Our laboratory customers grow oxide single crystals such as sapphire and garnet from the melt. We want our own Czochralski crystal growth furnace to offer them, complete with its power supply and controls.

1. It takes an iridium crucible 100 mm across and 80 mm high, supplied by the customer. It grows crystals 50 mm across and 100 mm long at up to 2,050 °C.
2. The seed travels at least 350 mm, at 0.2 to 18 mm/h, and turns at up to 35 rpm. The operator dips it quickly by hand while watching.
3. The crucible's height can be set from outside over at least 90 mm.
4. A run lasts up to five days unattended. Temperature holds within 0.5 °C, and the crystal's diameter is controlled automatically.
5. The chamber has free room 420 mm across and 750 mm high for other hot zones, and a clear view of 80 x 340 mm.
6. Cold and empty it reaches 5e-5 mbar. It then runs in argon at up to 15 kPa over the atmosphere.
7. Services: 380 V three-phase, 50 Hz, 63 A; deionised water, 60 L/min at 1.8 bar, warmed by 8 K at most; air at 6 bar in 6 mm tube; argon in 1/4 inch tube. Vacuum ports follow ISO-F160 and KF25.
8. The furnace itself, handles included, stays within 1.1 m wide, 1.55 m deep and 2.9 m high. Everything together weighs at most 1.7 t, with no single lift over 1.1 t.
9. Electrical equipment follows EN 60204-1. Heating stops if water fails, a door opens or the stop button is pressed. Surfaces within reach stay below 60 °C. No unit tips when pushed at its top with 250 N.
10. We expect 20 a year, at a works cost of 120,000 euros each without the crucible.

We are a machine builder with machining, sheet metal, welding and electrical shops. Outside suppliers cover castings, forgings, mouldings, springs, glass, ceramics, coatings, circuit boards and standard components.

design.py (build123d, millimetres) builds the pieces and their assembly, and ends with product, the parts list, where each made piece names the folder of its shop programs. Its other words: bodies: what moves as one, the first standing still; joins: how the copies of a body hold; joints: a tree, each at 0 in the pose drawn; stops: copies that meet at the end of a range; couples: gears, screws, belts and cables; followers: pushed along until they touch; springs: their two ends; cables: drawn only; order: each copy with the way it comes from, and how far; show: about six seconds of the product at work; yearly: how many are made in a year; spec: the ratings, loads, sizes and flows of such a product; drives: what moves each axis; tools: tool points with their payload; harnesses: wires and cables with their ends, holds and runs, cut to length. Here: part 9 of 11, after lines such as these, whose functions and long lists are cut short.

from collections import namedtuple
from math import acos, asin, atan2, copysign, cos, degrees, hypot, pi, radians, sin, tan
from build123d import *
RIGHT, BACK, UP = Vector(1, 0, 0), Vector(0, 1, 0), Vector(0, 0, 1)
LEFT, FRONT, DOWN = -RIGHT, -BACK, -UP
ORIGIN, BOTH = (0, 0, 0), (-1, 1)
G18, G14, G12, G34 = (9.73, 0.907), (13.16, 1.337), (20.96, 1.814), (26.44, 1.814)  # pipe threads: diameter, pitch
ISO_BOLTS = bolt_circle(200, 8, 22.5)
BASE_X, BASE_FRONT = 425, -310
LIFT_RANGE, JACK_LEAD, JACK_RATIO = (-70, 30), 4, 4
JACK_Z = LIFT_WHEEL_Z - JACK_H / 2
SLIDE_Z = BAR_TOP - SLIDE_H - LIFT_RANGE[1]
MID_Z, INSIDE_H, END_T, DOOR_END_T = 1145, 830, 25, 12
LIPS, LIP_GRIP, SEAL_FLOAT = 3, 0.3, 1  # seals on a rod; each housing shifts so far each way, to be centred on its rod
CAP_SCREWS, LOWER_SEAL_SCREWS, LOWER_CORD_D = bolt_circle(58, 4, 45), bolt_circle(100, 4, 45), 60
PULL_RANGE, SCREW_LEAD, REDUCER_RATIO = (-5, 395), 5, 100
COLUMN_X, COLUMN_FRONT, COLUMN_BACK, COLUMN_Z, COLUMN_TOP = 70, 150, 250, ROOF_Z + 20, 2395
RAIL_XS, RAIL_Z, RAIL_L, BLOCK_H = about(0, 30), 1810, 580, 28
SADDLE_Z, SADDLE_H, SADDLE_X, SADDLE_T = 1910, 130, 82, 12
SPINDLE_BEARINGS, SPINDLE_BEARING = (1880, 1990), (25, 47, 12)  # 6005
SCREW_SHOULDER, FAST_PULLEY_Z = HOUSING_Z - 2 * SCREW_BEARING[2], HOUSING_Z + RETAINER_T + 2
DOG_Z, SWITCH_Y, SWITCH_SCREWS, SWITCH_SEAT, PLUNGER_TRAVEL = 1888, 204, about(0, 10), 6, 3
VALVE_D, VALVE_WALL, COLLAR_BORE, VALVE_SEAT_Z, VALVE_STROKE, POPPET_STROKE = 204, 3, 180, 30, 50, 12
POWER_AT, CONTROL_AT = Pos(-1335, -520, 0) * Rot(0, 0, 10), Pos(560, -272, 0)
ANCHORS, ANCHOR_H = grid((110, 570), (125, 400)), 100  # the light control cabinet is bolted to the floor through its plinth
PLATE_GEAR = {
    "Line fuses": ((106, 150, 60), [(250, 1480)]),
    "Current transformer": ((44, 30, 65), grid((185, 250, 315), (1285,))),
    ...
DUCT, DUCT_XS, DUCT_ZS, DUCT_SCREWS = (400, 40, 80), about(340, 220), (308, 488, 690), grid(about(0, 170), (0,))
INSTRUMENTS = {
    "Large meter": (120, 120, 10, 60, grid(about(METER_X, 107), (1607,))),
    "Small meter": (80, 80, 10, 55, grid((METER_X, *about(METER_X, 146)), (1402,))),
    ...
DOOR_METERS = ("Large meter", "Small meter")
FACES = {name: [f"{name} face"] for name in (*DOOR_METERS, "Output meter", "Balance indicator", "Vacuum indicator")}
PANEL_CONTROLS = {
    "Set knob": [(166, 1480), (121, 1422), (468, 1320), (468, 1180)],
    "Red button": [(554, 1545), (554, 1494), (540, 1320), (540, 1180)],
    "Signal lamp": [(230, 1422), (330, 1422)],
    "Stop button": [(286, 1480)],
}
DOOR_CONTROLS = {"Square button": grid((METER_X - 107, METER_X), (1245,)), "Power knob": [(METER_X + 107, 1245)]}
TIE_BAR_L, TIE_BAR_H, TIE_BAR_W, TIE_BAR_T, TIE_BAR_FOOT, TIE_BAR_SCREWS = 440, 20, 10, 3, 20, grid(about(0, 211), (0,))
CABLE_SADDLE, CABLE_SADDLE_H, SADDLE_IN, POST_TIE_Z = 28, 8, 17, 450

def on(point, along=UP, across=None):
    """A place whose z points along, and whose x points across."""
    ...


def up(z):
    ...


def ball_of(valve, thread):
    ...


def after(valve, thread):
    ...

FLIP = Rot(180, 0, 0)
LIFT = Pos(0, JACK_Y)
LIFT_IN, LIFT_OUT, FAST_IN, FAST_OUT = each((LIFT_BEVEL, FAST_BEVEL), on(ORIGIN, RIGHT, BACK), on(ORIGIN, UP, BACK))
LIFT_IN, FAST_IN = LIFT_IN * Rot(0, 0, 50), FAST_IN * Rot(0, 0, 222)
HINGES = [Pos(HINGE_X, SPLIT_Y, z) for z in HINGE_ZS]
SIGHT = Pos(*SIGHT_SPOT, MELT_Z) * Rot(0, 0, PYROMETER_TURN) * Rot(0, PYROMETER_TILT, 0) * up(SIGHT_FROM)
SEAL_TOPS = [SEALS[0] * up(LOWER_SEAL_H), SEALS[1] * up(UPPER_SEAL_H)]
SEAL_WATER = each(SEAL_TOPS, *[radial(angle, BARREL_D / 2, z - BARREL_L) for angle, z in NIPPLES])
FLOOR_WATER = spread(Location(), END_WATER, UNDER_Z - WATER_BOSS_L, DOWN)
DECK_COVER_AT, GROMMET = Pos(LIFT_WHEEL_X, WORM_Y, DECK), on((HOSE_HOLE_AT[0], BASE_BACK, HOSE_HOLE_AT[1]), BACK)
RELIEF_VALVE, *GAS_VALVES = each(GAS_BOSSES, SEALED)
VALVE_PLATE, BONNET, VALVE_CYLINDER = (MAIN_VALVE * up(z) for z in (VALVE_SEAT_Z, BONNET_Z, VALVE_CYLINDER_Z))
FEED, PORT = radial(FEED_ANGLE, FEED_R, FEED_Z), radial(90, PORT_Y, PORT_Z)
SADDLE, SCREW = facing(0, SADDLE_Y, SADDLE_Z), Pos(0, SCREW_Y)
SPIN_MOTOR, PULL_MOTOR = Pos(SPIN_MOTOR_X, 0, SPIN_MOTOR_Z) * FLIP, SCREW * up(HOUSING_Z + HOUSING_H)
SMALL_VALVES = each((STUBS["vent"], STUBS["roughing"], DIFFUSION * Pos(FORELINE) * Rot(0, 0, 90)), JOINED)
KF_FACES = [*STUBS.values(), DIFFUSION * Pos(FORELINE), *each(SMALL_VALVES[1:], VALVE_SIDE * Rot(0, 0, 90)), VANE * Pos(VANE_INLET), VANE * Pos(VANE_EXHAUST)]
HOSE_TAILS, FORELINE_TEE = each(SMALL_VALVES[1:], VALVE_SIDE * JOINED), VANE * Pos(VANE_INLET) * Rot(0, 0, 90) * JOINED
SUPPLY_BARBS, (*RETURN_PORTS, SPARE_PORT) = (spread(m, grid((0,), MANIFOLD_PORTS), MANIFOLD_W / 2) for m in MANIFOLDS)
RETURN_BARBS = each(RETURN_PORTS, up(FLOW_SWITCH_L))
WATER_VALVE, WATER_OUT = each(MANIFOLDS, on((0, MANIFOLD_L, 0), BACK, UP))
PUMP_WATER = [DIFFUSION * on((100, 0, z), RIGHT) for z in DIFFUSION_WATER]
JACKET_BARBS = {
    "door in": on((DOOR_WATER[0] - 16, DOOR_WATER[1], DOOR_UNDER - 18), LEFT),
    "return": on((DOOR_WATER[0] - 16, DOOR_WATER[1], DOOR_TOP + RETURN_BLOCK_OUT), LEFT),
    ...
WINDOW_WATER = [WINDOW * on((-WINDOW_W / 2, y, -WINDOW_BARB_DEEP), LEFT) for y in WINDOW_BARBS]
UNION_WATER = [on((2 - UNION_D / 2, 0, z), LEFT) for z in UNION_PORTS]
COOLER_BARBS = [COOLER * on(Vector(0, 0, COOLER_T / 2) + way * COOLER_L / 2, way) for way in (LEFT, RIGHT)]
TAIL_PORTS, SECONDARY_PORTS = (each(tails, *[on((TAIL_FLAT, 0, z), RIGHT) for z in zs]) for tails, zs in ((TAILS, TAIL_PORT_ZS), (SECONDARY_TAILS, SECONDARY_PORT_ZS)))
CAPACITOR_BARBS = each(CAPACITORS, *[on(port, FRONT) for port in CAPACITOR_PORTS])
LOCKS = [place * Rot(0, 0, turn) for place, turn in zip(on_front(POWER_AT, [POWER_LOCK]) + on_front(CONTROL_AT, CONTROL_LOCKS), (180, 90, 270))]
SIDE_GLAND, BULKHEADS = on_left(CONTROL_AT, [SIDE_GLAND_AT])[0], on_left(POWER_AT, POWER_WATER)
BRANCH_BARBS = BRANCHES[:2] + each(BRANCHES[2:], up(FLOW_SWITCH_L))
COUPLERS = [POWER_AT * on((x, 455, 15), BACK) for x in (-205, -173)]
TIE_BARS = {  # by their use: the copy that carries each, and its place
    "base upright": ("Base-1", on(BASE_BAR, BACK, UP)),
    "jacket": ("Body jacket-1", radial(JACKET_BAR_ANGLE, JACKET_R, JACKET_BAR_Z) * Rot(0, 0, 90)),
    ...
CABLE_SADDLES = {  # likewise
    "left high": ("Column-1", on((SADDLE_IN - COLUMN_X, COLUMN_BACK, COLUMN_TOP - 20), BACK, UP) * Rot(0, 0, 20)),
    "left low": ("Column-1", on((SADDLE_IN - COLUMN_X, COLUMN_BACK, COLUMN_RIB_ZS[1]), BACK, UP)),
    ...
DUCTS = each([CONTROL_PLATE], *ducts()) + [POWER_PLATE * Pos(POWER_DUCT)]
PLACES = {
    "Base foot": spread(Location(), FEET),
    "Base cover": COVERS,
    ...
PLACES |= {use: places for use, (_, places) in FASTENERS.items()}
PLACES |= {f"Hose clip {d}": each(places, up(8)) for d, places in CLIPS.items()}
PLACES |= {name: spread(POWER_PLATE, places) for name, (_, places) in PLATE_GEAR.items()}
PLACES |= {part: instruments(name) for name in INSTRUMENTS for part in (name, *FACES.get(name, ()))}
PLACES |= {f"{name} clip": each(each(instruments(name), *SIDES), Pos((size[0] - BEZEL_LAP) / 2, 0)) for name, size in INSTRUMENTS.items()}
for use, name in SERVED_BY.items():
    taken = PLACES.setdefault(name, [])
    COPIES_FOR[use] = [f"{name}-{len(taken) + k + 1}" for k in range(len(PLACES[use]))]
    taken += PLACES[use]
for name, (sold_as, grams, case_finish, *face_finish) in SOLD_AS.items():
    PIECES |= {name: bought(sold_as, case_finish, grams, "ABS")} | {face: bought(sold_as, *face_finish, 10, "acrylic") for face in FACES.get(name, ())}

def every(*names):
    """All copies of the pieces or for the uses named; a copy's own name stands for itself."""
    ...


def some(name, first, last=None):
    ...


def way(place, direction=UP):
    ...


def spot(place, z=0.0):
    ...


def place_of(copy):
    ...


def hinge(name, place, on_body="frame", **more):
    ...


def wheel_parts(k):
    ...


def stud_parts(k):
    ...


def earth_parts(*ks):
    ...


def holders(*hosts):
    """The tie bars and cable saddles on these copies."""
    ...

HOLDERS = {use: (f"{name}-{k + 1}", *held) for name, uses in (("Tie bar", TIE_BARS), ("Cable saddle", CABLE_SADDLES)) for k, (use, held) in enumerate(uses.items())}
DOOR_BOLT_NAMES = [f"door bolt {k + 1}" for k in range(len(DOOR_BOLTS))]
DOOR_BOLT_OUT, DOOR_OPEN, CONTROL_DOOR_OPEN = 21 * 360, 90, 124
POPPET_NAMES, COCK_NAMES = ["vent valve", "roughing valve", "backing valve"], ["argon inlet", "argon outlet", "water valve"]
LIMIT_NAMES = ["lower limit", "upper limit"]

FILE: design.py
JOINTS = [
    hinge("pull", Pos(0, COLUMN_FRONT, SADDLE_Z), type="slide", range=PULL_RANGE),
    hinge("seed rotation", up(SPINDLE_BEARINGS[0]), "pull"),
    hinge("spin motor", SPIN_MOTOR * FLIP, "pull"),
    hinge("pull screw", SCREW * up(SCREW_SHOULDER)),
    hinge("pull motor", PULL_MOTOR),
    hinge("upright shaft", FAST_OUT),
    hinge("fast wheel", FAST_IN),
    *[hinge(name, place, type="slide", range=(0, PLUNGER_TRAVEL)) for name, place in zip(LIMIT_NAMES, PLACES["Switch plunger"])],
    hinge("crucible lift", LIFT * up(SLIDE_Z), type="slide", range=LIFT_RANGE, after={"pull": LIFT_RANGE[1]}, holds_by=["Jack screw-1", "Jack nut-1"]),  # a full crucible rises only under a raised seed
    hinge("jack screw", LIFT * up(JACK_Z)),
    hinge("cross shaft", LIFT_OUT),
    hinge("lift wheel", LIFT_IN),
    *[hinge(name, place, type="screw", pitch=2, range=(0, DOOR_BOLT_OUT), comes_out=True) for name, place in zip(DOOR_BOLT_NAMES, PLACES["Door bolt"])],
    hinge("chamber door", HINGES[0] * FLIP, range=(0, DOOR_OPEN), after=dict.fromkeys(DOOR_BOLT_NAMES, DOOR_BOLT_OUT)),
    hinge("main valve", BONNET, type="slide", range=(0, VALVE_STROKE)),
    *[hinge(name, place, type="slide", range=(0, POPPET_STROKE)) for name, place in zip(POPPET_NAMES, SMALL_VALVES)],
    *[hinge(name, place, range=(-90, 0)) for name, place in zip(COCK_NAMES, [*PLACES["Gas valve ball"], ball_of(WATER_VALVE, G34)])],
    hinge("narrow door", place_of("Door pivot-3"), range=(0, 204), after={"power lock": 90, "meter door": 90}),
    hinge("meter door", place_of("Door pivot-2"), range=(0, 168), after={"power lock": 90}),
    hinge("breaker door", place_of("Door pivot-7"), range=(0, CONTROL_DOOR_OPEN), after={"upper lock": -90, "lower lock": 90, "lock door": 90}),
    hinge("lock door", place_of("Door pivot-6"), range=(0, CONTROL_DOOR_OPEN), after={"upper lock": -90, "lower lock": 90}),
    hinge("power lock", LOCKS[0], "meter door", range=(0, 90)),
    hinge("upper lock", LOCKS[1], "lock door", range=(-90, 0)),
    hinge("lower lock", LOCKS[2], "lock door", range=(0, 90)),
]


def geared(follows, drive, ratio, *between):
    return {"follows": follows, "drive": drive, "ratio": ratio, "between": between, "unit": True}


COUPLES = [
    geared("pull screw", "pull", -360 / SCREW_LEAD, "Ball screw-1", "Ball nut-1"),
    geared("pull motor", "pull screw", -REDUCER_RATIO, "Reducer input-1", "Reducer output-1"),
    {"follows": "upright shaft", "drive": "pull screw", "between": ["Shaft pulley-1", "Screw pulley-1"], "belt": "Fast belt-1"},
    geared("fast wheel", "upright shaft", -1, "Bevel shaft-3", "Bevel shaft-4"),
    {"follows": "spin motor", "drive": "seed rotation", "between": ["Motor pulley-1", "Spindle pulley-1"], "belt": "Spin belt-1"},
    geared("jack screw", "crucible lift", -360 / JACK_LEAD, "Jack screw-1", "Jack nut-1"),
    geared("cross shaft", "jack screw", JACK_RATIO, "Jack worm-1", "Jack screw-1"),
    geared("lift wheel", "cross shaft", -1, "Bevel shaft-1", "Bevel shaft-2"),
]


# ================================================================ joins
def join(kind, first, *others):
    return [[a, b, kind] for a in every(first) for b in every(*others)]


def pairs(kind, firsts, seconds):
    return [[a, b, kind] for a, b in zip(every(*firsts), every(*seconds))]


def twice(*names):
    return [copy for copy in every(*names) for _ in BOTH]


def frame_welds(name, front_rails, rear_rails, sides):
    return [*join("weld", f"{name} front post", f"{name} plinth", *front_rails), *join("weld", f"{name} rear post", f"{name} plinth", *rear_rails),
            *[weld for k in (0, 1) for end in ("front", "rear") for weld in join("weld", every(f"{name} {end} post")[k], *sides[k::2])]]


KF_PARTS = every("Pirani gauge", "Cold cathode gauge", "Small valve", "Hose tail", "Foreline tee", "Mist filter")
ELECTRODES = ["Electrode", "Upper electrode"]
JOINS = [
    # chamber and door: TIG, the inner seams from within
    *join("weld", "Body wall", "Body floor", "Body roof", "Body flange", "Pump port", "Feed port", "Gas boss", "Body baffle"),
    *join("weld", "Body jacket", "Body floor", "Body roof", "Body flange", "Pump port", "Feed port", "Gas boss", "Water boss-1", "Lug", "Gusset"),
    *join("weld", "Body flange", "Body floor", "Body roof", "Body knuckle"),
    *join("weld", "Body roof", "Neck", "Column pad", "Gauge boss", "Roof block", "Sight tube"),
    *join("weld", "Neck", "Neck flange"), *join("weld", "Pump port", "Port stub"),
    *pairs("weld", ["Lug", "Port flange"], ["Gusset", "Pump port", "Feed port"]),
    *join("weld", "Door flange", "Door end", "Door wall", "Door jacket", "Door knuckle"),
    *join("weld", "Door end", "Door wall", "Door jacket"), *join("weld", "Window seat", "Door wall", "Door jacket", "Door end-2"),
    *pairs("weld", ["Door end"], ["Inlet block", "Return block"]), *pairs("press", ["Hinge pin"], ["Body knuckle"]),
    *pairs("weld", ["Channel cover"], ["Body floor", "Body roof"]), *join("weld", "Body floor", *some("Water boss", 2, 3)),
    *join("weld", "Door wall", "Door baffle"), *join("weld", "Window seat", "Bore plug"), *pairs("press", ["Hinge bush"], twice("Door knuckle")),
    *pairs("weld", ["Seal jacket"], ["Lower seal housing", "Upper seal housing"]), *pairs("weld", ["Hose nipple"], twice("Seal jacket")),
    # main valve: TIG, the bellows by micro-plasma
    *join("weld", "Valve body", "Valve seat", "Valve collar", "Valve arm"), *join("weld", "Valve arm", "Valve flange"), *join("weld", "Valve bellows", "Valve bonnet"),
    *join("press", "Stem bush", "Valve guide"), *join("snap", "Plate ring", "Valve plate"), *join("snap", "Door cord", "Body flange"),
    # hot zone: the copper is silver-brazed by torch, the ceramics are stacked
    *join("solder", "Coil", "Lower terminal", "Upper terminal"), *pairs("solder", ELECTRODES, ["Lead block"]), *pairs("solder", ELECTRODES, ["Electrode collar"]),
    *join("glue", "Coil comb", "Coil"),  # alumina cement
    *pairs("solder", ["Terminal plug"], twice("Lower terminal", "Upper terminal") + some("Winding tail", 3, 4)),
    *join("tie", "Post tie", "Coil"), *pairs("tie", ["Post tie"], ["Coil post"]), *join("tie", "Shield tape", "Upper shield"),
    *pairs("rests", ["Pedestal stem", "Pedestal", "Retaining tube", "Bottom insulation", "Side insulation", "Crucible", "Melt", "Upper shield", "Lid ring", "Shield lid"],
           ["Pedestal seat", "Pedestal stem", "Pedestal", "Pedestal", "Bottom insulation", "Bottom insulation", "Crucible", "Side insulation", "Upper shield", "Lid ring"]),
    *join("rests", "Crown brick", "Upper shield"), *join("tie", "Seed pin", "Seed chuck"),
    # bearings, bushes and pins
    *join("press", "Slide bush", "Lift slide"), *pairs("press", ["Wheel bush"], ["Lift dial", "Wheel housing", "Wheel housing"]),
    *join("press", "Spindle bearing inner", "Seed rod"), *join("press", "Spindle bearing outer", "Spindle head"), *join("snap", "Rod circlip", "Seed rod"),
    *pairs("press", ["Dowel"], [*twice("Saddle"), "Top plate", "Column", *twice("Top plate"), "Column pad", "Column"]),
    *join("press", "Ball screw", "Thrust bearing inner"), *join("press", "Thrust bearing outer", "Top plate"), *join("snap", "Circlip", "Ball screw"),
    *join("press", "Shaft bush", "Gear housing"),
    *pairs("glue", ["Floating bearing outer", "Reducer input", "Inner tube"], ["Column", "Pull motor shaft", "Union rotor"]),  # retaining compound
    *pairs("press", ["Shaft pin", "Hub pin"], ["Lift wheel shaft", "Cross shaft", "Cross shaft", "Fast wheel shaft", "Upright shaft", "Motor pulley", "Pull clutch", "Shaft pulley"]),
    # frames: MIG
    *join("weld", "Pump post", "Pump skid", "Pump seat"),
    *frame_welds("Power", some("Power cross rail", 1, 2), some("Power cross rail", 3, 6), some("Power side rail", 1, 4)),
    *frame_welds("Control", ["Control front rail"], ["Control rear rail"], every("Control side rail")),
    *join("weld", "Mullion", *some("Power cross rail", 1, 2)), *join("weld", "Door head", "Power front post", "Power header"),
    *join("weld", "Narrow door tongue", "Narrow door"), *join("weld", "Meter door stop", "Mullion"), *join("weld", "Roof screen", "Power roof"),
    *join("weld", "Power plinth", *some("Frame nut", 1, 4), *some("Power side rail", 5, 6)), *join("weld", "Control plinth", *some("Frame nut", 9, 12)),
    *pairs("weld", some("Frame nut", 5, 8), ["Power cross rail-2", "Power cross rail-4"] * 2),
    *pairs("weld", some("Frame nut", 13, 16), ["Control front post-1", "Control rear post-1", "Control front post-2", "Control rear post-2"]),
    *join("glue", "Base name plate", "Base"), *join("glue", "Meter door", "Power sign", "Tag"), *join("glue", "Control sign", "Fascia"),
    *[[HOLDERS[use][0], host, "glue"] for use, (host, _) in CABLE_SADDLES.items()],  # two-part acrylic, on bare metal
    *[[HOLDERS[use][0], host, "weld"] for use, (host, _) in TIE_BARS.items() if host != "Base-1"],
    *join("weld", "Breaker door tongue", "Breaker door"), *join("weld", "Indicator shelf", *some("Control side rail", 3, 4)), *pairs("weld", ["Earth stud"], ["Narrow door", "Meter door", "Breaker door", "Lock door", "Instrument panel", "Power cross rail-4"]),
    # reactor and transformer: the tails are silver-brazed, then each unit is varnished whole
    *pairs("solder", ["Winding tail", "Secondary tail"], ["Primary winding", "Tank bar", "Secondary winding"]),
    *join("solder", "Winding link-1", "Primary winding"), *join("solder", "Winding link-2", "Secondary winding"),
    *pairs("glue", ["Coil former"], ["Reactor winding", "Primary winding"]), *pairs("glue", 2 * ["Winding barrier"], ["Primary winding", "Secondary winding"]),
    *pairs("glue", ["Coil former"], twice("Core-1", "Transformer core-1")), *join("glue", "Gap shim", "Core"), *pairs("glue", ["Core bar"], ["Core-2", "Transformer core-2"]),
]
JOINS += [*pairs("glue", sum(FACES.values(), []) + ["Gauge dial"], [*FACES, "Dial gauge"]),
          *pairs("clamp", ["Panel clip"], twice(*INSTRUMENTS)), *pairs("clamp", ["KF clamp", "KF clamp jaw"], 2 * KF_PARTS)]
ON_RAILS = [["Main contactor-1", "Door breaker-2", "Motor breaker-2", "Branch breaker-1", "Rail supply-1", "Terminal row-1", "Earth block-1"], [*some("Branch breaker", 2, 3), *some("Rail supply", 2, 3), "Terminal row-4"],
            every("Pump contactor", "Safety relay", "Motor breaker-1"), some("Terminal row", 2, 3) + some("Earth block", 2, 3)]
JOINS += [[copy, f"DIN rail-{k + 1}", "snap"] for k, copies in enumerate(ON_RAILS) for copy in copies]


# ================================================================ order of assembly
def put(names, direction=UP, travel=60):
    return [{"put": every(*([names] if isinstance(names, str) else names)), "from": list(direction), "travel": travel}]


def in_turn(names, direction=UP, travel=60):
    return [step for copy in every(*names) for step in put(copy, direction, travel)]


def fit(*names, travel=None, along=UP):
    """Each copy comes along its own axis."""
    ways = {}
    for copy in every(*names):
        name = copy.rpartition("-")[0]
        length = travel or (int(name.rpartition("x")[2]) + 2 if " screw M" in name else 30)
        ways.setdefault((tuple(v + 0.0 for v in way(place_of(copy), along)), length), []).append(copy)
    return [step for (direction, length), copies in ways.items() for step in put(copies, direction, length)]


def led(names, *moves):
    return [{"put": every(*([names] if isinstance(names, str) else names)), "path": [list(move) for move in moves]}]


def reach(copies, travel, *moves):
    """Through an opening, and then along its own axis."""
    return [step for copy in every(*copies) for step in led(copy, way(place_of(copy)) * travel, *moves)]


def one_by_one(*names, **how):
    return [step for copy in every(*names) for step in fit(copy, **how)]


def start(*names):
    return [{"put": every(*names)}]


def in_place(how, *names):
    return [{"put": every(*names), "in_place": how}]


def aside(name, *steps):
    return [{"group": name, "steps": sum(steps, [])}]


def pinned(*copies):
    return fit(*copies, travel=32)

def wheel_steps(k):
    wheel, key, washer, nut, handle = wheel_parts(k)
    return fit(key, along=RIGHT, travel=8) + fit(wheel, travel=45) + fit(washer) + fit(nut) + fit(handle)


def seal_steps(k):
    return in_turn(some("Lip seal", LIPS * (k - 1) + 1, LIPS * k), way(SEAL_TOPS[k - 1]), 30) + fit(f"Seal cap-{k}") + fit(*some("Seal cap screw", 4 * k - 3, 4 * k))


def instrument_steps(names, out):
    return [step for name in names for k in range(1, len(PLACES[name]) + 1) for step in
            put([f"{part}-{k}" for part in (name, *FACES.get(name, ()))] + KEYS.get(name, []), out, INSTRUMENTS[name][3] + 10) + put(some(f"{name} clip", 2 * k - 1, 2 * k), -out, INSTRUMENTS[name][3] + 10)]


def lock_steps(k, out):
    return put([f"Lock barrel-{k}", f"Lock plug-{k}"], out, 50) + put(f"Lock nut-{k}", -out, 50)


def cam_steps(k, *moves):
    return led(f"Lock cam-{k}", *moves) + led(some("Cam screw", k), *moves)


def side_screw_steps(name, right, out):
    screws = every(name)
    return reach(screws[:4] + screws[8:12], 14, right * 32, out * 750) + reach(screws[4:8] + screws[12:], 14, -right * 32, out * 750)


def pivot_steps(first, inward, out):
    pins = some("Door pivot", first, first + 3)
    return reach(pins[::2], 60, inward, out * 750) + reach(pins[1::2], 60, -inward, out * 750)


def with_bars(panel, out):
    return aside(panel.lower(), start(panel), fit(*holders(panel))) + put(f"@{panel.lower()}", out, 35)


def stud_steps(k):
    return one_by_one(*stud_parts(k), travel=15)


def tail_steps(k, fitting):
    return fit(f"Winding tail-{k}", travel=10) + fit(fitting)


def limb_steps(k, *steps):
    return aside(f"limb {k}", start(f"Coil former-{k}"), *steps) + put(f"@limb {k}", UP, 200)


def layer_steps(k):
    return [step for name in ("Primary winding", "Winding barrier", "Secondary winding") for step in in_place("wound", f"{name}-{k}")]


def core_steps(k, name, lower, upper, *limbs):
    return (aside(name, start(f"Core foot-{k}"), put(lower), *limbs, put(upper, UP, 240), put(some("Tie rod", 2 * k - 1, 2 * k)),
                  put(f"Core bar-{k}"), put(some("Tie nut", 2 * k - 1, 2 * k))) + led(f"@{name}", UP * 60, -POWER_RIGHT * 700))


def stacked(name, lift):
    return led(name, UP * lift, FRONT * 450)


def kf_joint(k, room=33):
    out, part = way(KF_FACES[k - 1]), KF_PARTS[k - 1]
    unit = dict.fromkeys((part, part.replace("Small valve", "Valve poppet")))
    return (put(f"Small centring ring-{k}", out, 10) + put(unit, out, 20) + fit(f"KF clamp-{k}", f"KF clamp jaw-{k}", travel=room, along=BACK)
            + one_by_one(*some("KF screw", 2 * k - 1, 2 * k), travel=50))


KEYS = {"Temperature controller": ["Controller keys"], "Balance indicator": ["Balance keys"], "Vacuum indicator": ["Vacuum rocker"]}
POWER_OUT, POWER_RIGHT, FEED_OUT = way(POWER_AT, FRONT), way(POWER_AT, RIGHT), way(FEED)
ORDER = sum([
    # base and crucible lift
    start("Base"), put("Base foot", DOWN, 45), put("Base name plate", FRONT, 10), fit("Small gland-1"), put("Hose grommet", BACK, 25),
    aside("crucible rod", start("Crucible rod"), put("Rod ring", DOWN, 20)),
    aside("slide", start("Lift slide"), put(some("Slide bush", 1, 2), DOWN, 30), put(some("Slide bush", 3, 4), UP, 30), put("Jack nut", DOWN, 40), fit("Jack nut screw"),
          put("Balance box"), fit("Box screw"), fit(*holders("Balance box")), put("Load cell"), fit("Cell screw"), put("Rod foot"), fit("Rod foot screw"), put("Weigh rod"),
          fit("Port seal-4"), put("Cell feedthrough", LEFT), put("Box cord"), put("Balance lid", UP, 340), fit("Box lid screw"), put("@crucible rod", UP, 340)),
    aside("jack", start("Lift head"), put(["Jack case", "Jack screw", "Jack worm"], UP, 240), fit("Jack case screw")),
    aside("lift", start("Lift foot"), put("Guide bar"), fit("Bar foot screw"), put("@slide", UP, 110), put("@jack", UP, 240), fit("Bar head screw")),
    put("@lift", UP, 720), reach(["Lift foot screw"], 140, BACK * 400),
    led("Cross shaft", RIGHT * 22, FRONT * 90, DOWN * 20, FRONT * 150, DOWN * 200, LEFT * 200, FRONT * 300),
    led(["Bevel case-1", "Bevel shaft-1", "Bevel shaft-2"], RIGHT * 21, FRONT * 65, LEFT * 40, FRONT * 135, DOWN * 200, LEFT * 260, FRONT * 350), reach(["Lift bevel screw"], 150, LEFT * 170, BACK * 350),
    put(some("Shaft pin", 2, 3), UP, 160), put("Lift wheel shaft", FRONT, 450), pinned("Shaft pin-1"), put("Deck cover"), fit("Deck screw"),
    aside("dial", start("Lift dial"), fit(*some("Wheel bush", 1))), put("@dial", FRONT), fit("Dial screw"), wheel_steps(1),
    # chamber
    aside("lower seal", start("Lower seal housing"), fit("Seal jacket-1", travel=75), fit(*some("Hose nipple", 1, 2)), fit(*some("Hose clip 12", 5, 6)), seal_steps(1)),
    aside("upper seal", start("Upper seal housing"), fit("Seal jacket-2", travel=75), fit(*some("Hose nipple", 3, 4)), seal_steps(2)),
    aside("floor", start("Body floor"), put("Channel cover-1", DOWN), fit(*some("Water boss", 2, 3))),
    aside("roof", start("Body roof"), put("Channel cover-2"), put("Sight tube", way(SIGHT)), put(["Neck", "Column pad", "Gauge boss", "Roof block"]), put("Neck flange")),
    aside("body", start("Body wall"), in_turn(["Body baffle"], UP, 600), put("@floor", DOWN, 220), put("Body jacket", UP, INSIDE_H + 10), put("@roof"), put("Body flange", FRONT),
          put("Pump port", BACK), put("Feed port", FEED_OUT), fit("Port stub"), fit("Port flange"), fit("Gas boss", travel=50), fit("Water boss-1"),
          fit("Lug", along=RIGHT), fit("Gusset", along=RIGHT), put("Body knuckle", LEFT), fit(HOLDERS["jacket"][0]),
          fit(*some("Small barb", 1, 2)), fit(*some("Hose clip 12", 9, 10))),
    put("@lower seal", UP, 250), put("Floor ring", UP, 160), put("@body", UP, 220), fit("Lug bolt"), fit("Furnace eye", travel=45),
    *[reach([screw], 27, RIGHT * x, BACK * (220 - y), DOWN * 230, BACK * 250) for screw, (x, y) in zip(every("Lower seal screw"), LOWER_SEAL_SCREWS)], stacked("Pedestal seat", 30),
    aside("lower lead", start("Lead block-1"), put("Electrode-1", BACK, 25), fit("Electrode collar-1", travel=80)),
    aside("upper lead", start("Lead block-2"), put("Upper electrode", BACK, 25), fit("Electrode collar-2", travel=80)),
    led("@lower lead", -FEED_OUT * 240, FRONT * 450), led("@upper lead", -FEED_OUT * 240, FRONT * 450),
    fit("Large centring ring-2", travel=90), put("Feed plate", FEED_OUT, 90), fit("Feed washer"), fit("Feed bolt"),
    *[reach([nut], 14, way(FEED, spoke) * 0.3, FEED_OUT * 400) for nut, spoke in zip(every("Feed nut"), ISO_BOLTS)], fit("Electrode ring", travel=80), fit("Electrode gland", travel=80),
    fit("Electrode nut"),
    aside("coil", start("Coil"), put("Upper terminal", BACK, 20), put("Lower terminal", FRONT, 20), fit(*some("Terminal plug", 1, 4), along=DOWN), fit("Coil post", along=RIGHT),
          *[led(comb, way(place_of(comb), LEFT) * 30, UP * 170) for comb in every("Coil comb")], in_place("tied", "Post tie"), put("Lead ring", UP, 10)),
    stacked("Coil stand", 20), stacked("Stand insulator", 15), led("@coil", DOWN * 3, FRONT * 450), fit("Lead bolt"), put("Stand washer", FRONT, 450), reach(["Stand bolt"], 40, FRONT * 450),
    stacked("Pedestal stem", 20), stacked("Pedestal", 240), stacked("Retaining tube", 220), stacked("Bottom insulation", 220), stacked("Side insulation", 160),
    stacked("Crucible", 160), stacked("Melt", 160), aside("shield", start("Upper shield"), in_place("wound", "Shield tape")), stacked("@shield", 70),
    stacked("Lid ring", 10), stacked("Crown brick", 40), stacked("Shield lid", 20),
    put("Neck ring"), put("@upper seal"), fit("Neck screw"), fit(*some("Hose clip 12", 7, 8)),
    # column and pull head
    aside("wheel drive", start("Wheel housing"), put(some("Wheel bush", 2), -way(FAST_IN)), put(some("Wheel bush", 3), way(FAST_IN)), put("Fast wheel shaft", -way(FAST_IN), 160), wheel_steps(2),
          put(["Bevel case-2", "Bevel shaft-3", "Bevel shaft-4"], -way(FAST_IN)), pinned("Shaft pin-4"), put("Wheel bracket", DOWN), fit("Fast bevel screw", "Wheel housing screw")),
    aside("head", start("Spindle head"), put(["Ball screw", "Ball nut"], DOWN, 640), fit("Ball nut screw"), put(["Floating bearing inner", "Floating bearing outer"], DOWN, 20),
          put("Circlip", DOWN, 10), fit("Grease nipple-5")),
    aside("reducer", start("Reducer case", "Reducer output"), put(["Pull clutch", "Clutch rotor", "Clutch magnet"], DOWN), fit("Magnet screw")),
    aside("column", start("Column"), put("Rail", FRONT), one_by_one("Rail screw"), in_turn(["Rail block"], UP, RAIL_L), reach(some("Grease nipple", 1, 4), 8, FRONT * 120),
          put("Saddle", FRONT), fit("Block screw"), fit("Stop post-1"), led("@head", UP * 22, FRONT * 150), fit("Head screw", *some("Dowel", 1, 2)),
          fit("Dowel-4"), fit("Dowel-8", along=DOWN), put("Top plate", UP, 80), fit("Top plate screw", "Dowel-3", travel=40), fit("Stop post-2"),
          put(["Thrust bearing inner-1", "Thrust bearing outer-1"], UP, 70), put(["Thrust bearing inner-2", "Thrust bearing outer-2"], UP, 70), put("Thrust retainer"), fit("Thrust retainer screw"),
          put("@wheel drive", RIGHT), fit("Wheel bracket screw"), put("Upright shaft", UP, 30), fit("Shaft pin-5", travel=22),
          put("Pulley key-2", RIGHT, 8), put("Screw pulley"), put("Screw nut"), put("Shaft pulley", UP, 110), pinned("Hub pin-2"), in_place("wound", "Fast belt"),
          put("Gear housing", UP, 130), fit("Housing screw", "Housing wall screw", *some("Dowel", 5, 6)),
          put("Shaft bush"), put("Shaft cap"), fit("Shaft cap screw"),
          put("@reducer", UP, 100), fit("Reducer screw"), put("Hub pin-1", FRONT, 80), put("Brake plunger", BACK),
          put(["Limit switch-1", "Switch plunger-1"], RIGHT), put(["Limit switch-2", "Switch plunger-2"], RIGHT), fit("Switch screw")),
    fit("Dowel-7"), put("@column", UP, 260), fit("Column screw"),
    aside("pull drive", start("Pull motor", "Pull motor shaft"), put("Reducer input", DOWN, 30)), put("@pull drive"), fit("Pull motor screw"),
    aside("spindle", start("Seed rod"), put("Rod circlip", UP, 230), put(["Spindle bearing inner-1", "Spindle bearing outer-1"], UP, 230), in_turn(["Bearing spacer", "Outer spacer"], UP, 230),
          put(["Spindle bearing inner-2", "Spindle bearing outer-2"], UP, 90), in_turn(["Seed holder", "Seed chuck", "Seed"], DOWN, 20), in_place("tied", "Seed pin"), put("Pulley key-1", RIGHT, 12)),
    led("@spindle", UP * 980, FRONT * 200), put("Spindle retainer", UP, 80), fit("Spindle retainer screw", travel=80), put("Spindle pulley", UP, 80), put("Spindle nut"),
    aside("spin drive", start("Motor bracket"), put(["Spin motor", "Spin gearhead", "Spin motor shaft"], DOWN, 80), fit("Spin motor screw"), fit("Spin motor nut")),
    put("@spin drive", RIGHT), reach(["Motor bracket screw"], 22, DOWN * 25, FRONT * 400),
    put("Motor pulley"), put("Shaft pin-6", RIGHT), in_place("wound", "Spin belt"), put("Head cap"), fit("Head cap screw"), put("Union stay"), put("Union ring"),
    aside("union", start("Union body", "Union rotor"), put("Inner tube", DOWN, 40), fit("Union barb")), led("@union", UP * 710, FRONT * 200), fit("Stay screw"),
    in_turn(["Sight ring", "Pyrometer"], way(SIGHT), 14), fit(*some("Port seal", 1, 3), "Gauge seal-1"), put("Relief valve", LEFT),
    *[put([f"Gas valve-{k + 1}", f"Gas valve ball-{k + 1}"], way(valve)) for k, valve in enumerate(GAS_VALVES)], fit("Gas fitting"), put("Door switch-1", BACK), put(some("Door switch nut", 1), BACK),
    put(["Dial gauge-1", "Gauge dial-1"]), fit(*some("Jacket barb", 4, 5)),
    # door
    aside("window seat", start("Window seat"), fit("Bore plug", along=DOWN)),
    aside("door", start("Door flange"), put("Door wall", FRONT), put(["Door end", "Door baffle"], FRONT), put("@window seat", FRONT), put("Door jacket", FRONT, 200),
          put("Door knuckle", LEFT), put("Inlet block", DOWN), put("Return block"), fit("Hinge bush"), in_turn(["Window cord-1", "Pane gasket", "Window pane", "Window cord-2", "Window frame"], FRONT, 30),
          fit("Window screw"), fit("Window barb", *some("Jacket barb", 1, 3))),
    put("Door cord", FRONT), put("Hinge washer"), put("@door", FRONT, 300), put("Hinge pin", UP, 90), one_by_one("Door bolt"),
    # vacuum and water
    fit(*holders("Column", "Body roof", "Base"), HOLDERS["air left"][0]), fit("Tie bar screw"), fit("Base cover-2"), fit(*some("Cover knob", 5, 8)),
    aside("valve insert", start("Valve plate"), put("Valve stem"), put("Valve bellows", UP, 270), put("Valve bonnet"), put("Valve spring", UP, 270), put("Plate ring", DOWN)),
    aside("valve guide", start("Valve guide"), put("Stem bush", DOWN)),
    aside("main valve", start("Valve body"), put("Valve arm", FRONT), put("Valve seat", DOWN), put("Valve collar"), put("Valve flange", FRONT), put("Bonnet ring"),
          put("@valve insert", UP, 240), fit("Bonnet screw"), put("@valve guide"), put(["Valve cylinder", "Valve piston"], UP, 70), fit("Cylinder screw"), put(["Air fitting-1", "Air fitting-11"], RIGHT)),
    fit("Large centring ring-1"), put("@main valve", BACK), reach(some("Port bolt", 7), 37, DOWN * 40, RIGHT * 600), one_by_one(*some("Port bolt", 1, 6), *some("Port bolt", 8)), put("Large centring ring-3", DOWN, 10), put("Diffusion pump", DOWN), one_by_one("Pump flange bolt"),
    aside("skid", start("Pump skid"), put("Pump post"), put("Pump seat"), put(some("Cabinet foot", 9, 12), DOWN), put(some("Foot nut", 9, 12)), put("Pump buffer"), put("Vane pump"), one_by_one("Vane pump screw"),
          put("Pilot valves", RIGHT), fit("Pilot screw"), fit(*some("Air fitting", 5, 10))), put("@skid", BACK, 300), fit("Pump seat bolt"),
    *map(kf_joint, (1, 2, 3)), kf_joint(4, 220), *map(kf_joint, (5, 6, 7, 8, 9)), one_by_one(*some("Air fitting", 2, 4), travel=20),
    fit(*holders("Valve body")), reach(earth_parts(1, 2, 3), 15, UP * 80, RIGHT * 400),
    put(["Supply post", "Return post"], LEFT), put("Manifold-1", LEFT),
    aside("return manifold", start("Manifold-2"), fit(*some("Flow switch", 1, 5))), put("@return manifold", LEFT), fit("Supply screw", "Return screw"), put(["Water valve", "Water valve ball"], BACK),
    fit("Manifold barb", *some("Small barb", 3, 10), "Main barb"), one_by_one(*some("Port plug", 1, 2)), put("Water switch", DOWN), fit("Gauge seal-2"), put(["Dial gauge-2", "Gauge dial-2"]),
    one_by_one(*some("Hose clip 12", 1, 4), *some("Hose clip 12", 11, 20), *some("Hose clip 19", 1, 6), *some("Hose clip 24", 1, 2), "Hose clip 34"),
    # power cabinet
    aside("power plate", start("Power plate"), put(["Main breaker", "DIN rail-1", "Wiring duct-6", "Cooling plate", *[copy for name, (_, places) in PLATE_GEAR.items() for copy in some(name, 1, len(places))], *some("Board spacer", 1, 6)], POWER_OUT),
          fit("Main breaker screw", "Cooler screw", "Gear screw", *some("DIN rail screw", 1, 2)), fit(*some("Duct screw", 11, 12), travel=90), put(["Rectifier module", "Inverter module", "Inverter snubber", "Thermal switch", "Firing board", *ON_RAILS[0]], POWER_OUT),
          fit("Module screw", "Snubber screw", *some("Board screw", 1, 6)), fit("Cooler barb"), fit(*some("Hose clip 19", 7, 8)), put(["Plus bar", "Return bar"], POWER_OUT),
          fit("Busbar screw")),
    aside("narrow door", start("Narrow door"), put("Narrow door tongue", -POWER_OUT), stud_steps(1)),
    aside("meter door", start("Meter door"), fit(*holders("Meter door")), stud_steps(2), instrument_steps(DOOR_METERS, POWER_OUT), put(["Power sign", "Tag", *DOOR_CONTROLS], POWER_OUT),
          fit(*some("Device nut", 1, 3), travel=50), lock_steps(1, POWER_OUT)),
    aside("power frame", start("Power plinth"), put(some("Frame nut", 1, 4) + some("Power side rail", 5, 6), DOWN), put(["Power front post", "Power rear post"]),
          put(some("Power cross rail", 1, 2), POWER_OUT), in_turn(some("Power cross rail", 3, 6), -POWER_OUT), put(some("Power side rail", 1, 4)),
          put(some("Frame nut", 5, 8)), in_turn(["Mullion", "Meter door stop", "Door head", "Power header"], POWER_OUT), put(some("Foot nut", 1, 4), DOWN), put(some("Cabinet foot", 1, 4), DOWN),
          fit(*holders("Mullion", "Power cross rail", "Power side rail")), stud_steps(6)),
    put("@power frame", POWER_OUT, 900),
    core_steps(1, "reactor", *every("Core"), *[limb_steps(k, in_place("wound", f"Reactor winding-{k}")) for k in (1, 2)], put("Gap shim", UP, 120)),
    core_steps(2, "transformer", *every("Transformer core"), limb_steps(3, layer_steps(1)), limb_steps(4, layer_steps(2)), in_turn(["Winding link"]),
               fit(*some("Winding tail", 1, 2), "Secondary tail", travel=10), one_by_one(*some("Port plug", 3, 4), *some("Tail barb", 3, 6)),
               fit(*some("Hose clip 19", 15, 18))),
    aside("tank", start("Tank capacitor-1"), put("Tank bar"), put("Tank capacitor-2", DOWN), fit("Tank nut"), *map(tail_steps, (3, 4), some("Tail barb", 1, 2)),
          put(some("Terminal plug", 5, 6), DOWN, 10), fit("Capacitor barb"), fit(*some("Hose clip 19", 9, 14))),
    fit("Core bolt"), led("@tank", UP * 60, -POWER_OUT * 300), reach(["Capacitor bolt"], 70, -POWER_RIGHT * 750), one_by_one(*earth_parts(4)),
    fit(*some("Door catch", 1, 2)), fit(*some("Catch screw", 1, 4)), fit(*some("Door switch", 2, 3), travel=45), fit(*some("Door switch nut", 2, 3)),
    led("@power plate", POWER_OUT * 100, -POWER_RIGHT * 800), reach(["Power plate screw"], 220, -POWER_RIGHT * 800),
    put("Power left side", -POWER_RIGHT, 35), with_bars("Power right side-1", POWER_RIGHT), side_screw_steps("Power side screw", POWER_RIGHT, POWER_OUT),
    put("Mains isolator", POWER_RIGHT, 85), fit("Isolator screw"), fit("Isolator nut"),
    fit("Large gland-1", "Bulkhead barb", travel=35), reach(["Large gland nut-1", *some("Bulkhead nut", 1, 2)], 50, POWER_OUT * 400), reach(every("Distributor")[::-1], 40, POWER_OUT * 400),
    fit(*some("Flow switch", 6, 7)), fit("Branch barb"), fit(*some("Hose clip 19", 19, 22), *some("Hose clip 24", 3, 4)),
    aside("power roof", start("Power roof"), put("Roof screen"), put("Hood spacer"), fit("Hood spacer screw")), put("@power roof"), fit(*some("Cabinet eye", 1, 4)), put("Roof hood"), fit("Hood screw"),
    put(some("Pivot washer", 1, 2)), put("@narrow door", POWER_OUT), put("@meter door", POWER_OUT, 100), pivot_steps(1, POWER_RIGHT * 40, -POWER_OUT),
    cam_steps(1, -POWER_OUT * 300, DOWN * 150, -POWER_OUT * 450),
    reach([f"Cable end-{k}" for k in (3, 4, 7, 8, 5, 6)], 200, -POWER_OUT * 500), led("Duct cover-6", POWER_OUT * 120, DOWN * 780, -POWER_OUT * 400),
    aside("power back", start("Power back"), fit("Large gland-2", "Small gland-3"), fit("Large gland nut-2", "Bulkhead nut-4"), fit("Cable cleat"), fit("Cleat screw"), fit("Cleat nut")), put("@power back", -POWER_OUT), fit("Power back screw"),
    # control cabinet
    aside("control plate", start("Control plate"), in_turn(some("Wiring duct", 1, 5), FRONT), put([*some("DIN rail", 2, 4), *some("Board spacer", 7, 18)], FRONT),
          fit(*some("DIN rail screw", 3, 8)), fit(*some("Duct screw", 1, 10), travel=90), put(["Drive board", *sum(ON_RAILS[1:], [])], FRONT), fit(*some("Board screw", 7, 18))),
    aside("panel", start("Instrument panel"), fit(*holders("Instrument panel")), stud_steps(5), instrument_steps([name for name in INSTRUMENTS if name not in DOOR_METERS], FRONT),
          put([*PANEL_CONTROLS, "Toggle"], FRONT), put([*some("Device nut", 4, 14), "Toggle nut"], BACK)),
    aside("breaker door", start("Breaker door"), put("Breaker door tongue", BACK), stud_steps(3), fit(*holders("Breaker door")), put("Breaker bezel", FRONT), fit("Bezel screw"),
          in_turn(["Breaker plate", "Door breaker-1", "Breaker strap"], BACK), fit("Strap screw")),
    aside("lock door", start("Lock door"), stud_steps(4), lock_steps(2, FRONT), lock_steps(3, FRONT)),
    aside("control frame", start("Control plinth"), fit(*holders("Control plinth")), put(some("Frame nut", 9, 12), DOWN), put(["Control front post", "Control rear post"]), put("Control front rail", FRONT),
          put("Control rear rail", BACK), put(holders("Control cross rail"), BACK), put("Control side rail"), put("Indicator shelf"), put(some("Frame nut", 13, 16)), put(some("Foot nut", 5, 8), DOWN), put(some("Cabinet foot", 5, 8), DOWN)),
    put("@control frame", FRONT, 700), led("@control plate", FRONT * 60, UP * 1700), fit("Control plate screw"),
    put("Floor anchor", DOWN, ANCHOR_H), fit(*some("Anchor nut", 1, 4), travel=ANCHOR_H), reach(some("Anchor nut", 5, 8), 60, FRONT * 500), reach(earth_parts(5), 100, FRONT * 700), fit(*some("Door catch", 3, 4)), fit(*some("Catch screw", 5, 8)),
    with_bars("Louvred side-1", LEFT), put("Lower left side", LEFT, 35), with_bars("Louvred side-2", RIGHT), put("Lower right side", RIGHT, 35), side_screw_steps("Control side screw", RIGHT, FRONT),
    fit("Small gland-2"), put("Bulkhead nut-3", RIGHT), put("@panel", FRONT, 300), put("Fascia", FRONT), put("Control sign", FRONT), fit("Panel screw"), fit("Panel nut", travel=12),
    put("Control roof"), fit(*some("Cabinet eye", 5, 8)), put(some("Pivot washer", 3, 4)), put("@breaker door", FRONT, 100), put("@lock door", FRONT, 100), pivot_steps(5, LEFT * 6, BACK),
    cam_steps(2, BACK * 250, UP * 400, BACK * 300), cam_steps(3, BACK * 250, UP * 1100, BACK * 300),
    reach(some("Duct cover", 1, 5), 90, UP * 950, BACK * 300),
    aside("control back", start("Control back"), fit(*some("Large gland", 3, 6), "Small gland-4"), fit(*some("Large gland nut", 3, 6), "Bulkhead nut-5")), put("@control back", BACK), fit("Control back screw"),
    put(["Water coupler", "Mains plug"], -POWER_RIGHT), fit("Base cover-1"), fit(*some("Cover knob", 1, 4)),
    fit(*some("Cable end", 1, 2)), fit("Electrode guard", travel=100), fit("Guard screw"),
], [])


# ================================================================ water and vacuum hoses
def end(place, z=6.0, body="frame"):
    return [(body, Vector(spot(place, z)), way(place))]


def via(*points, body="frame", at=Location()):
    return [(body, (at * Pos(point)).position, None) for point in points]


def line(d, finish, *stations):
    """From one end's fitting through the points between to the other's."""
    bodies, points, ways = zip(*sum(stations, []))
    between = [((b - a).normalized() + (c - b).normalized()).normalized() for a, b, c in zip(points, points[1:], points[2:])]
    return {"d": d, "finish": finish, "through": [[body, list(point), list(along)] for body, point, along in zip(bodies, points, [ways[0], *[given or mean for given, mean in zip(ways[1:], between)], -ways[-1]])]}


def hose(d, finish, first, *stations):
    """It lies straight on the barb at each end."""
    *between, last = stations
    tip = lambda at, sense: [(body, point + along * 18, along * sense) for body, point, along in at]
    return line(d, finish, first, tip(first, 1), *between, tip(last, -1), last)


def passing(gland):
    return via((0, 0, 28), (0, 0, -50), at=gland)


def in_power(*points):
    return via(*points, at=POWER_AT)


HOSE, PALE_HOSE, CORD_BLACK, DOOR = "#5f7f76 rubber", "#9fb3ac rubber", "black rubber", "chamber door"

# Water, 1.8 bar, from the water valve; the jackets fill from below, and each circuit returns through a flow switch
#   body jacket and roof with the door jacket; window; upper seal and seed rod; diffusion pump; lower seal and floor
#   power cabinet, from its own couplers: cooling plate, capacitors, primary and secondary; cables and coil
CABLES = [
    # water in
    hose(19, HOSE, end(JACKET_BARBS["door in"], body=DOOR), via((-290, -225, 706), body=DOOR), via((-400, -225, 700), (-465, -212, 650), (-495, -170, 545), (-480, -80, 375), (-445, 60, 180)), end(SUPPLY_BARBS[0])),
    hose(12, PALE_HOSE, end(WINDOW_WATER[0], body=DOOR), via((-165, -272, 1128), (-260, -262, 1068), body=DOOR), via((-355, -200, 960), (-410, -120, 835), (-445, -20, 680), (-440, 25, 400), (-436, 90, 150)), end(SUPPLY_BARBS[1])),
    hose(19, HOSE, end(JACKET_BARBS["body in"]), via((-372, 60, 885), (-385, 230, 800), (-385, 390, 760), (-385, 450, 620), (-395, 490, 250), (-445, 420, 110), (-455, 290, 105)), end(SUPPLY_BARBS[2])),
    hose(12, PALE_HOSE, end(SEAL_WATER[2]), via((0, 116, 1750), (-70, 130, 1728), (-130, 180, 1680), (-205, 255, 1520), (-275, 280, 1200), (-330, 420, 800), (-350, 440, 600), (-385, 450, 330), (-445, 425, 165), (-455, 320, 145)), end(SUPPLY_BARBS[3])),
    hose(12, HOSE, end(PUMP_WATER[1]), via((210, 560, 800), (150, 680, 400), (-250, 620, 130), (-450, 450, 150), (-470, 340, 175)), end(SUPPLY_BARBS[4])),
    hose(12, PALE_HOSE, end(SUPPLY_BARBS[5]), via((-452, 390, 190), (-405, 465, 215)), passing(GROMMET * Pos(7, 0)), via((-290, 290, 330), (-60, 270, 520), (45, 200, 650)), end(SEAL_WATER[1])),
    # from one cooled part to the next
    hose(24, PALE_HOSE, end(JACKET_BARBS["body out"]), via((-218, -100, 1696)), via((-224, -240, 1694), (-180, -270, 1706), (-133, -246, 1699), body=DOOR), end(JACKET_BARBS["from body"], body=DOOR)),  # its loop pays out as the door opens
    hose(12, PALE_HOSE, end(UNION_WATER[1], body="pull"), via((-140, 50, 2092), body="pull"), via((-164, 220, 2030), (-134, 365, 1895), (-106, 305, 1772), (-100, 185, 1764), (-50, 112, 1769)), end(SEAL_WATER[3])),  # slack for the whole pull
    hose(12, PALE_HOSE, end(SEAL_WATER[0]), via((-60, 112, 680), (-160, 90, 630), (-212, 5, 590)), end(FLOOR_WATER[0])),
    # water out
    hose(19, PALE_HOSE, end(JACKET_BARBS["return"], body=DOOR), via((-285, -215, 1558), body=DOOR), via((-328, -190, 1410), (-352, -160, 1155), (-400, -120, 920), (-450, -40, 735), (-480, 110, 560)), end(RETURN_BARBS[0])),
    hose(12, PALE_HOSE, end(WINDOW_WATER[1], body=DOOR), via((-160, -272, 1518), (-235, -268, 1460), body=DOOR), via((-300, -230, 1340), (-335, -185, 1125), (-385, -140, 905), (-435, -85, 750), (-462, 130, 580)), end(RETURN_BARBS[1])),
    hose(12, PALE_HOSE, end(UNION_WATER[0], body="pull"), via((-170, 10, 2035), body="pull"), via((-248, 70, 1860), (-220, 260, 1690), (-255, 545, 1480), (-315, 575, 1170), (-362, 255, 900), (-455, 222, 700)), end(RETURN_BARBS[2])),  # slack for the whole pull
    hose(12, HOSE, end(PUMP_WATER[0]), via((180, 600, 700), (0, 680, 580), (-300, 560, 560), (-460, 360, 560)), end(RETURN_BARBS[3])),
    hose(12, PALE_HOSE, end(FLOOR_WATER[1]), via((222, 0, 530), (170, 230, 400), (-100, 270, 300), (-300, 280, 262)), passing(GROMMET * Pos(-7, 0))[::-1], via((-350, 490, 330), (-440, 450, 470), (-490, 340, 500)), end(RETURN_BARBS[4])),
    # roughing and backing lines
    hose(34, CORD_BLACK, end(HOSE_TAILS[0], 22), via((-215, 520, 1040), (-255, 690, 800)), end(FORELINE_TEE, 72)),
    hose(34, CORD_BLACK, end(HOSE_TAILS[1], 22), via((-150, 740, 730), (-147, 690, 490)), end(FORELINE_TEE * on((0, 0, 50), LEFT), 22)),
    # power cabinet
    hose(24, CORD_BLACK, end(BULKHEADS[0]), via((-100, 270, 345), (-165, 330, 170), at=POWER_AT), end(COUPLERS[0] * FLIP, 0)),
    hose(24, CORD_BLACK, end(BULKHEADS[1]), via((-100, 345, 315), (-160, 390, 130), at=POWER_AT), end(COUPLERS[1] * FLIP, 0)),
    # water in the power cabinet
    hose(19, HOSE, end(BRANCH_BARBS[0]), in_power((52, 290, 620), (45, 480, 900), (50, 630, 1080)), end(COOLER_BARBS[0])),
    hose(19, HOSE, end(COOLER_BARBS[1]), in_power((765, 620, 1070), (750, 420, 760), (715, 390, 520)), end(CAPACITOR_BARBS[3])),
    hose(19, HOSE, end(CAPACITOR_BARBS[2]), in_power((400, 415, 475)), end(CAPACITOR_BARBS[1])),
    hose(19, HOSE, end(CAPACITOR_BARBS[0]), in_power((100, 395, 530), (150, 450, 650), (280, 515, 595)), end(TAIL_PORTS[2])),
    hose(19, HOSE, end(TAIL_PORTS[3]), in_power((490, 565, 585), (600, 470, 560), (665, 370, 470), (640, 305, 395)), end(SECONDARY_PORTS[2])),
    hose(19, HOSE, end(SECONDARY_PORTS[0]), in_power((195, 315, 405), (165, 345, 495), (120, 340, 530)), end(BRANCH_BARBS[3])),
    hose(19, HOSE, end(BRANCH_BARBS[1]), in_power((150, 205, 510), (400, 180, 540), (610, 205, 510), (625, 275, 435)), end(SECONDARY_PORTS[3])),
    hose(19, HOSE, end(SECONDARY_PORTS[1]), in_power((205, 285, 460), (170, 295, 570), (95, 315, 580)), end(BRANCH_BARBS[2])),
]


# ================================================================ wiring: ends, holds and looms
Hold, Stretch = namedtuple("Hold", "name at words"), namedtuple("Stretch", "cover free length")

class End:
    """A plug, or terminals side by side. Its wires leave along out, and pass the points of lead on the way to their trunk."""

    def __init__(self, name, at, out, words, lead=(), pins=None, nets=()):
        self.name, self.at, self.out, self.words, self.lead, self.pins, self.nets = name, at, out, words, list(lead), pins, nets
        self.cover = None

    def __getitem__(self, pin):
        """A board's pin goes by its net."""
        return self, str(self.nets.index(pin) + 1 if self.nets else pin)


class Loom:
    """A harness: trunks are laid, and each end that gets a wire branches off the nearest one."""

    def __init__(self, name, after=None):
        self.name, self.after, self.trunks, self.loose, self.wires, self.cables, self.ends = name, after, [], [], [], [], {}
        LOOMS.append(self)

    def lay(self, *stations, cover=None):
        """Wires that are dressed by hand through these ends, holds and points."""
        self.trunks.append((list(stations), cover))

    def hang(self, *stations, cover=None):
        """What finds its own curve: a number is the free length of its stretch, and a stretch without one is straight."""
        self.loose.append((list(stations), cover))

    def branch(self, *stations, cover=None):
        """A side trunk, from its tip to the nearest one."""
        self.lay(*stations, self.fork(station_at(stations[-1])), cover=cover)

    def fork(self, near):
        feet = []
        for stations, _ in self.trunks:
            for k, (first, last) in enumerate(zip(stations, stations[1:])):
                a, run = station_at(first), station_at(last) - station_at(first)
                feet.append((a + run * min(1, max(0, (near - a).dot(run) / run.dot(run))), stations, k))
        foot, stations, k = min(feet, key=lambda found: (found[0] - near).length)
        for station in stations[k:k + 2]:
            if (station_at(station) - foot).length < FORK_GAP:
                return station
        stations.insert(k + 1, foot)
        return foot

    def use(self, pin):
        end, label = pin
        self.ends.setdefault(end.name, (end, {}))[1][label] = end.pins and end.pins[label]
        return f"{end.name}.{label}"

    def wire(self, net, size, amps, *pins):
        """More than two pins make a daisy chain."""
        for pair in zip(pins, pins[1:]):
            names = [end.nets[int(label) - 1] if end.nets else net for end, label in pair]
            self.wires.append([">".join(dict.fromkeys(names)), *map(self.use, pair), size, amps])

    def cable(self, kind, d, first, last, cores):
        """Cores are (net, pin, pin, colour, amps); from a stripped end each goes on alone to its pin."""
        size, listed = kind.split()[0].partition("x")[2], []
        for net, *pins, colour, amps in cores:
            inner = [pin if pin[0].name == end.name else end[len(self.ends.get(end.name, (end, ()))[1]) + 1] for end, pin in zip((first, last), pins)]
            for stripped, pin in zip(inner, pins):
                self.use(stripped)
                if stripped is not pin:
                    self.wire(net, f"{size} mm2 {colour}", amps, stripped, pin)
            listed.append([net, *[label for _, label in inner], colour, amps])
        self.ready_made(kind, d, first, last, cores=listed)

    def feed(self, kind, d, first, last, amps, *chains):
        """A control cable, whose cores are the first links of these daisy chains."""
        self.cable(kind, d, first, last, [(*chain[:3], CORE_COLOURS[k], amps) for k, chain in enumerate(chains)])
        for net, _, *pins in chains:
            self.wire(net, SIGNAL, amps, *pins)

    def ready_made(self, kind, d, first, last, **more):
        for end in (first, last):
            self.ends.setdefault(end.name, (end, {}))
        self.cables.append({"kind": kind, "d": d, "from": first.name, "to": last.name} | more)

    def when(self, at):
        """What a loom of the furnace has in the control cabinet is plugged and tied once the units stand together."""
        return {"after": ON_SITE} if self.after == FURNACE_WIRED and at[0] > BASE_X else {}

    def harness(self):
        laid = {station.name for stations, _ in self.trunks + self.loose for station in stations if isinstance(station, End)}
        ends, paths = {}, []
        for end, pins in self.ends.values():
            at = sum(pins.values(), Vector()) / len(pins) if end.pins else end.at
            ends[end.name] = end.words | ({} if end.nets else {"at": rounded(at)}) | ({"pins": {label: rounded(p) for label, p in pins.items()}} if end.pins else {})
            if end.name not in laid:
                lead = end.lead or [at + end.out * LEAD_OUT]
                fork = self.fork(lead[-1])
                paths.append(([end, *[at for at in lead if (at - station_at(fork)).length > FORK_GAP], fork], end.cover))
        holds, runs = tree(self.trunks + paths, self.loose)
        ends, holds = ({name: words | self.when(words.get("at")) for name, words in group.items()} for group in (ends, holds))
        parts = {"name": self.name, "after": self.after, "ends": ends, "holds": holds, "runs": runs, "wires": self.wires, "cables": self.cables}
        return {word: part for word, part in parts.items() if part}


def rounded(vector, digits=1):
    return [round(v, digits) for v in vector]


def station_at(station):
    return station if isinstance(station, Vector) else station.at


def tree(dressed, loose):
    """Holds and runs: paths that share stations are cut at each end, hold and fork; stubs that lead to no end fall away."""
    def key(station):
        return tuple(rounded(station)) if isinstance(station, Vector) else station.name

    def toward(first, last):
        return (station_at(stations[last]) - station_at(stations[first])).normalized()

    stations, links = {}, {}
    for k, (path, cover) in enumerate(dressed + loose):
        last, length = None, None
        for station in path:
            if isinstance(station, int):
                length = station
                continue
            stations[key(station)] = station
            links.setdefault(key(station), {})
            if last:
                links[last][key(station)] = links[key(station)][last] = Stretch(cover, k >= len(dressed), length)
            last, length = key(station), None
    while stubs := [k for k, near in links.items() if len(near) == 1 and not isinstance(stations[k], End)]:
        del links[links.pop(stubs[0]).popitem()[0]][stubs[0]]
    holds = {k: stations[k].words | {"at": rounded(stations[k].at)} for k in links if isinstance(stations[k], Hold)}
    names = {k: k for k in links if isinstance(k, str)}
    for k, near in links.items():
        if k not in names and (len(near) > 2 or len({stretch[:2] for stretch in near.values()}) > 1):
            names[k], (first, second, *_) = f"fork {len(holds) + 1}", near
            holds[names[k]] = {"at": list(k), "along": rounded((toward(first, k) + toward(k, second)).normalized(), 3)}
    runs, done = [], set()
    for first, second in [(k, n) for k in names for n in links[k]]:
        chain = [first, second]
        while chain[-1] not in names:
            chain += [n for n in links[chain[-1]] if n != chain[-2]]
        if (chain[-1], first) in done:
            continue
        done.add((first, chain[-1]))
        (cover, free, _), places = links[first][second], [station_at(stations[k]) for k in chain]
        given = [links[a][b].length for a, b in zip(chain, chain[1:]) if links[a][b].length is not None]
        length = given[0] if given else round((places[-1] - places[0]).length, 1) if free else 0
        corners = [list(b) for a, b, c in zip(chain, chain[1:], chain[2:]) if toward(a, b).dot(toward(b, c)) < 0.999]
        style = {} if free else {"in": duct} if (duct := duct_round(places)) else {"dressed": True}
        runs.append({"via": [names[first], length, *corners, names[chain[-1]]]} | style | ({"cover": cover} if cover else {}))
    return holds, runs


def duct_round(points):
    """The duct in which a run lies; the upright one, if it turns a corner."""
    def inside(x, y, z):
        return abs(x) <= DUCT[0] / 2 and abs(y) <= DUCT[1] / 2 and 0 < z < DUCT[2]

    found = [[copy for copy, duct in zip(every("Wiring duct"), DUCTS) if inside(*point(duct.inverse(), *p))] for p in points]
    return all(found) and max(found)[0]


def point(place, *at):
    return (place * Pos(*at)).position


def points(place, *ats):
    return [point(place, *at) for at in ats]


def outside(*ats):
    return [Vector(at) for at in ats]


def held(how, copy, place, at, along):
    at = point(place, *at)
    return Hold("{} at {:.0f} {:.0f} {:.0f}".format(copy, *at), at, {how: copy, "along": list(way(place, along))})


def tie(use, d, at=0, aside=0, along=RIGHT):
    """Round a bundle of diameter d and a tie bar or saddle."""
    copy, _, place = HOLDERS[use]
    over = max(0, abs(aside) - TIE_BAR_W / 2)  # off the middle, it leans on the edge
    return held("tie", copy, place, (at, aside, (TIE_BAR_H if use in TIE_BARS else CABLE_SADDLE_H) + ((d / 2) ** 2 - over ** 2) ** 0.5), along)


def ties(use, d, *ats, aside=0):
    return [tie(use, d, at, aside) for at in ats]
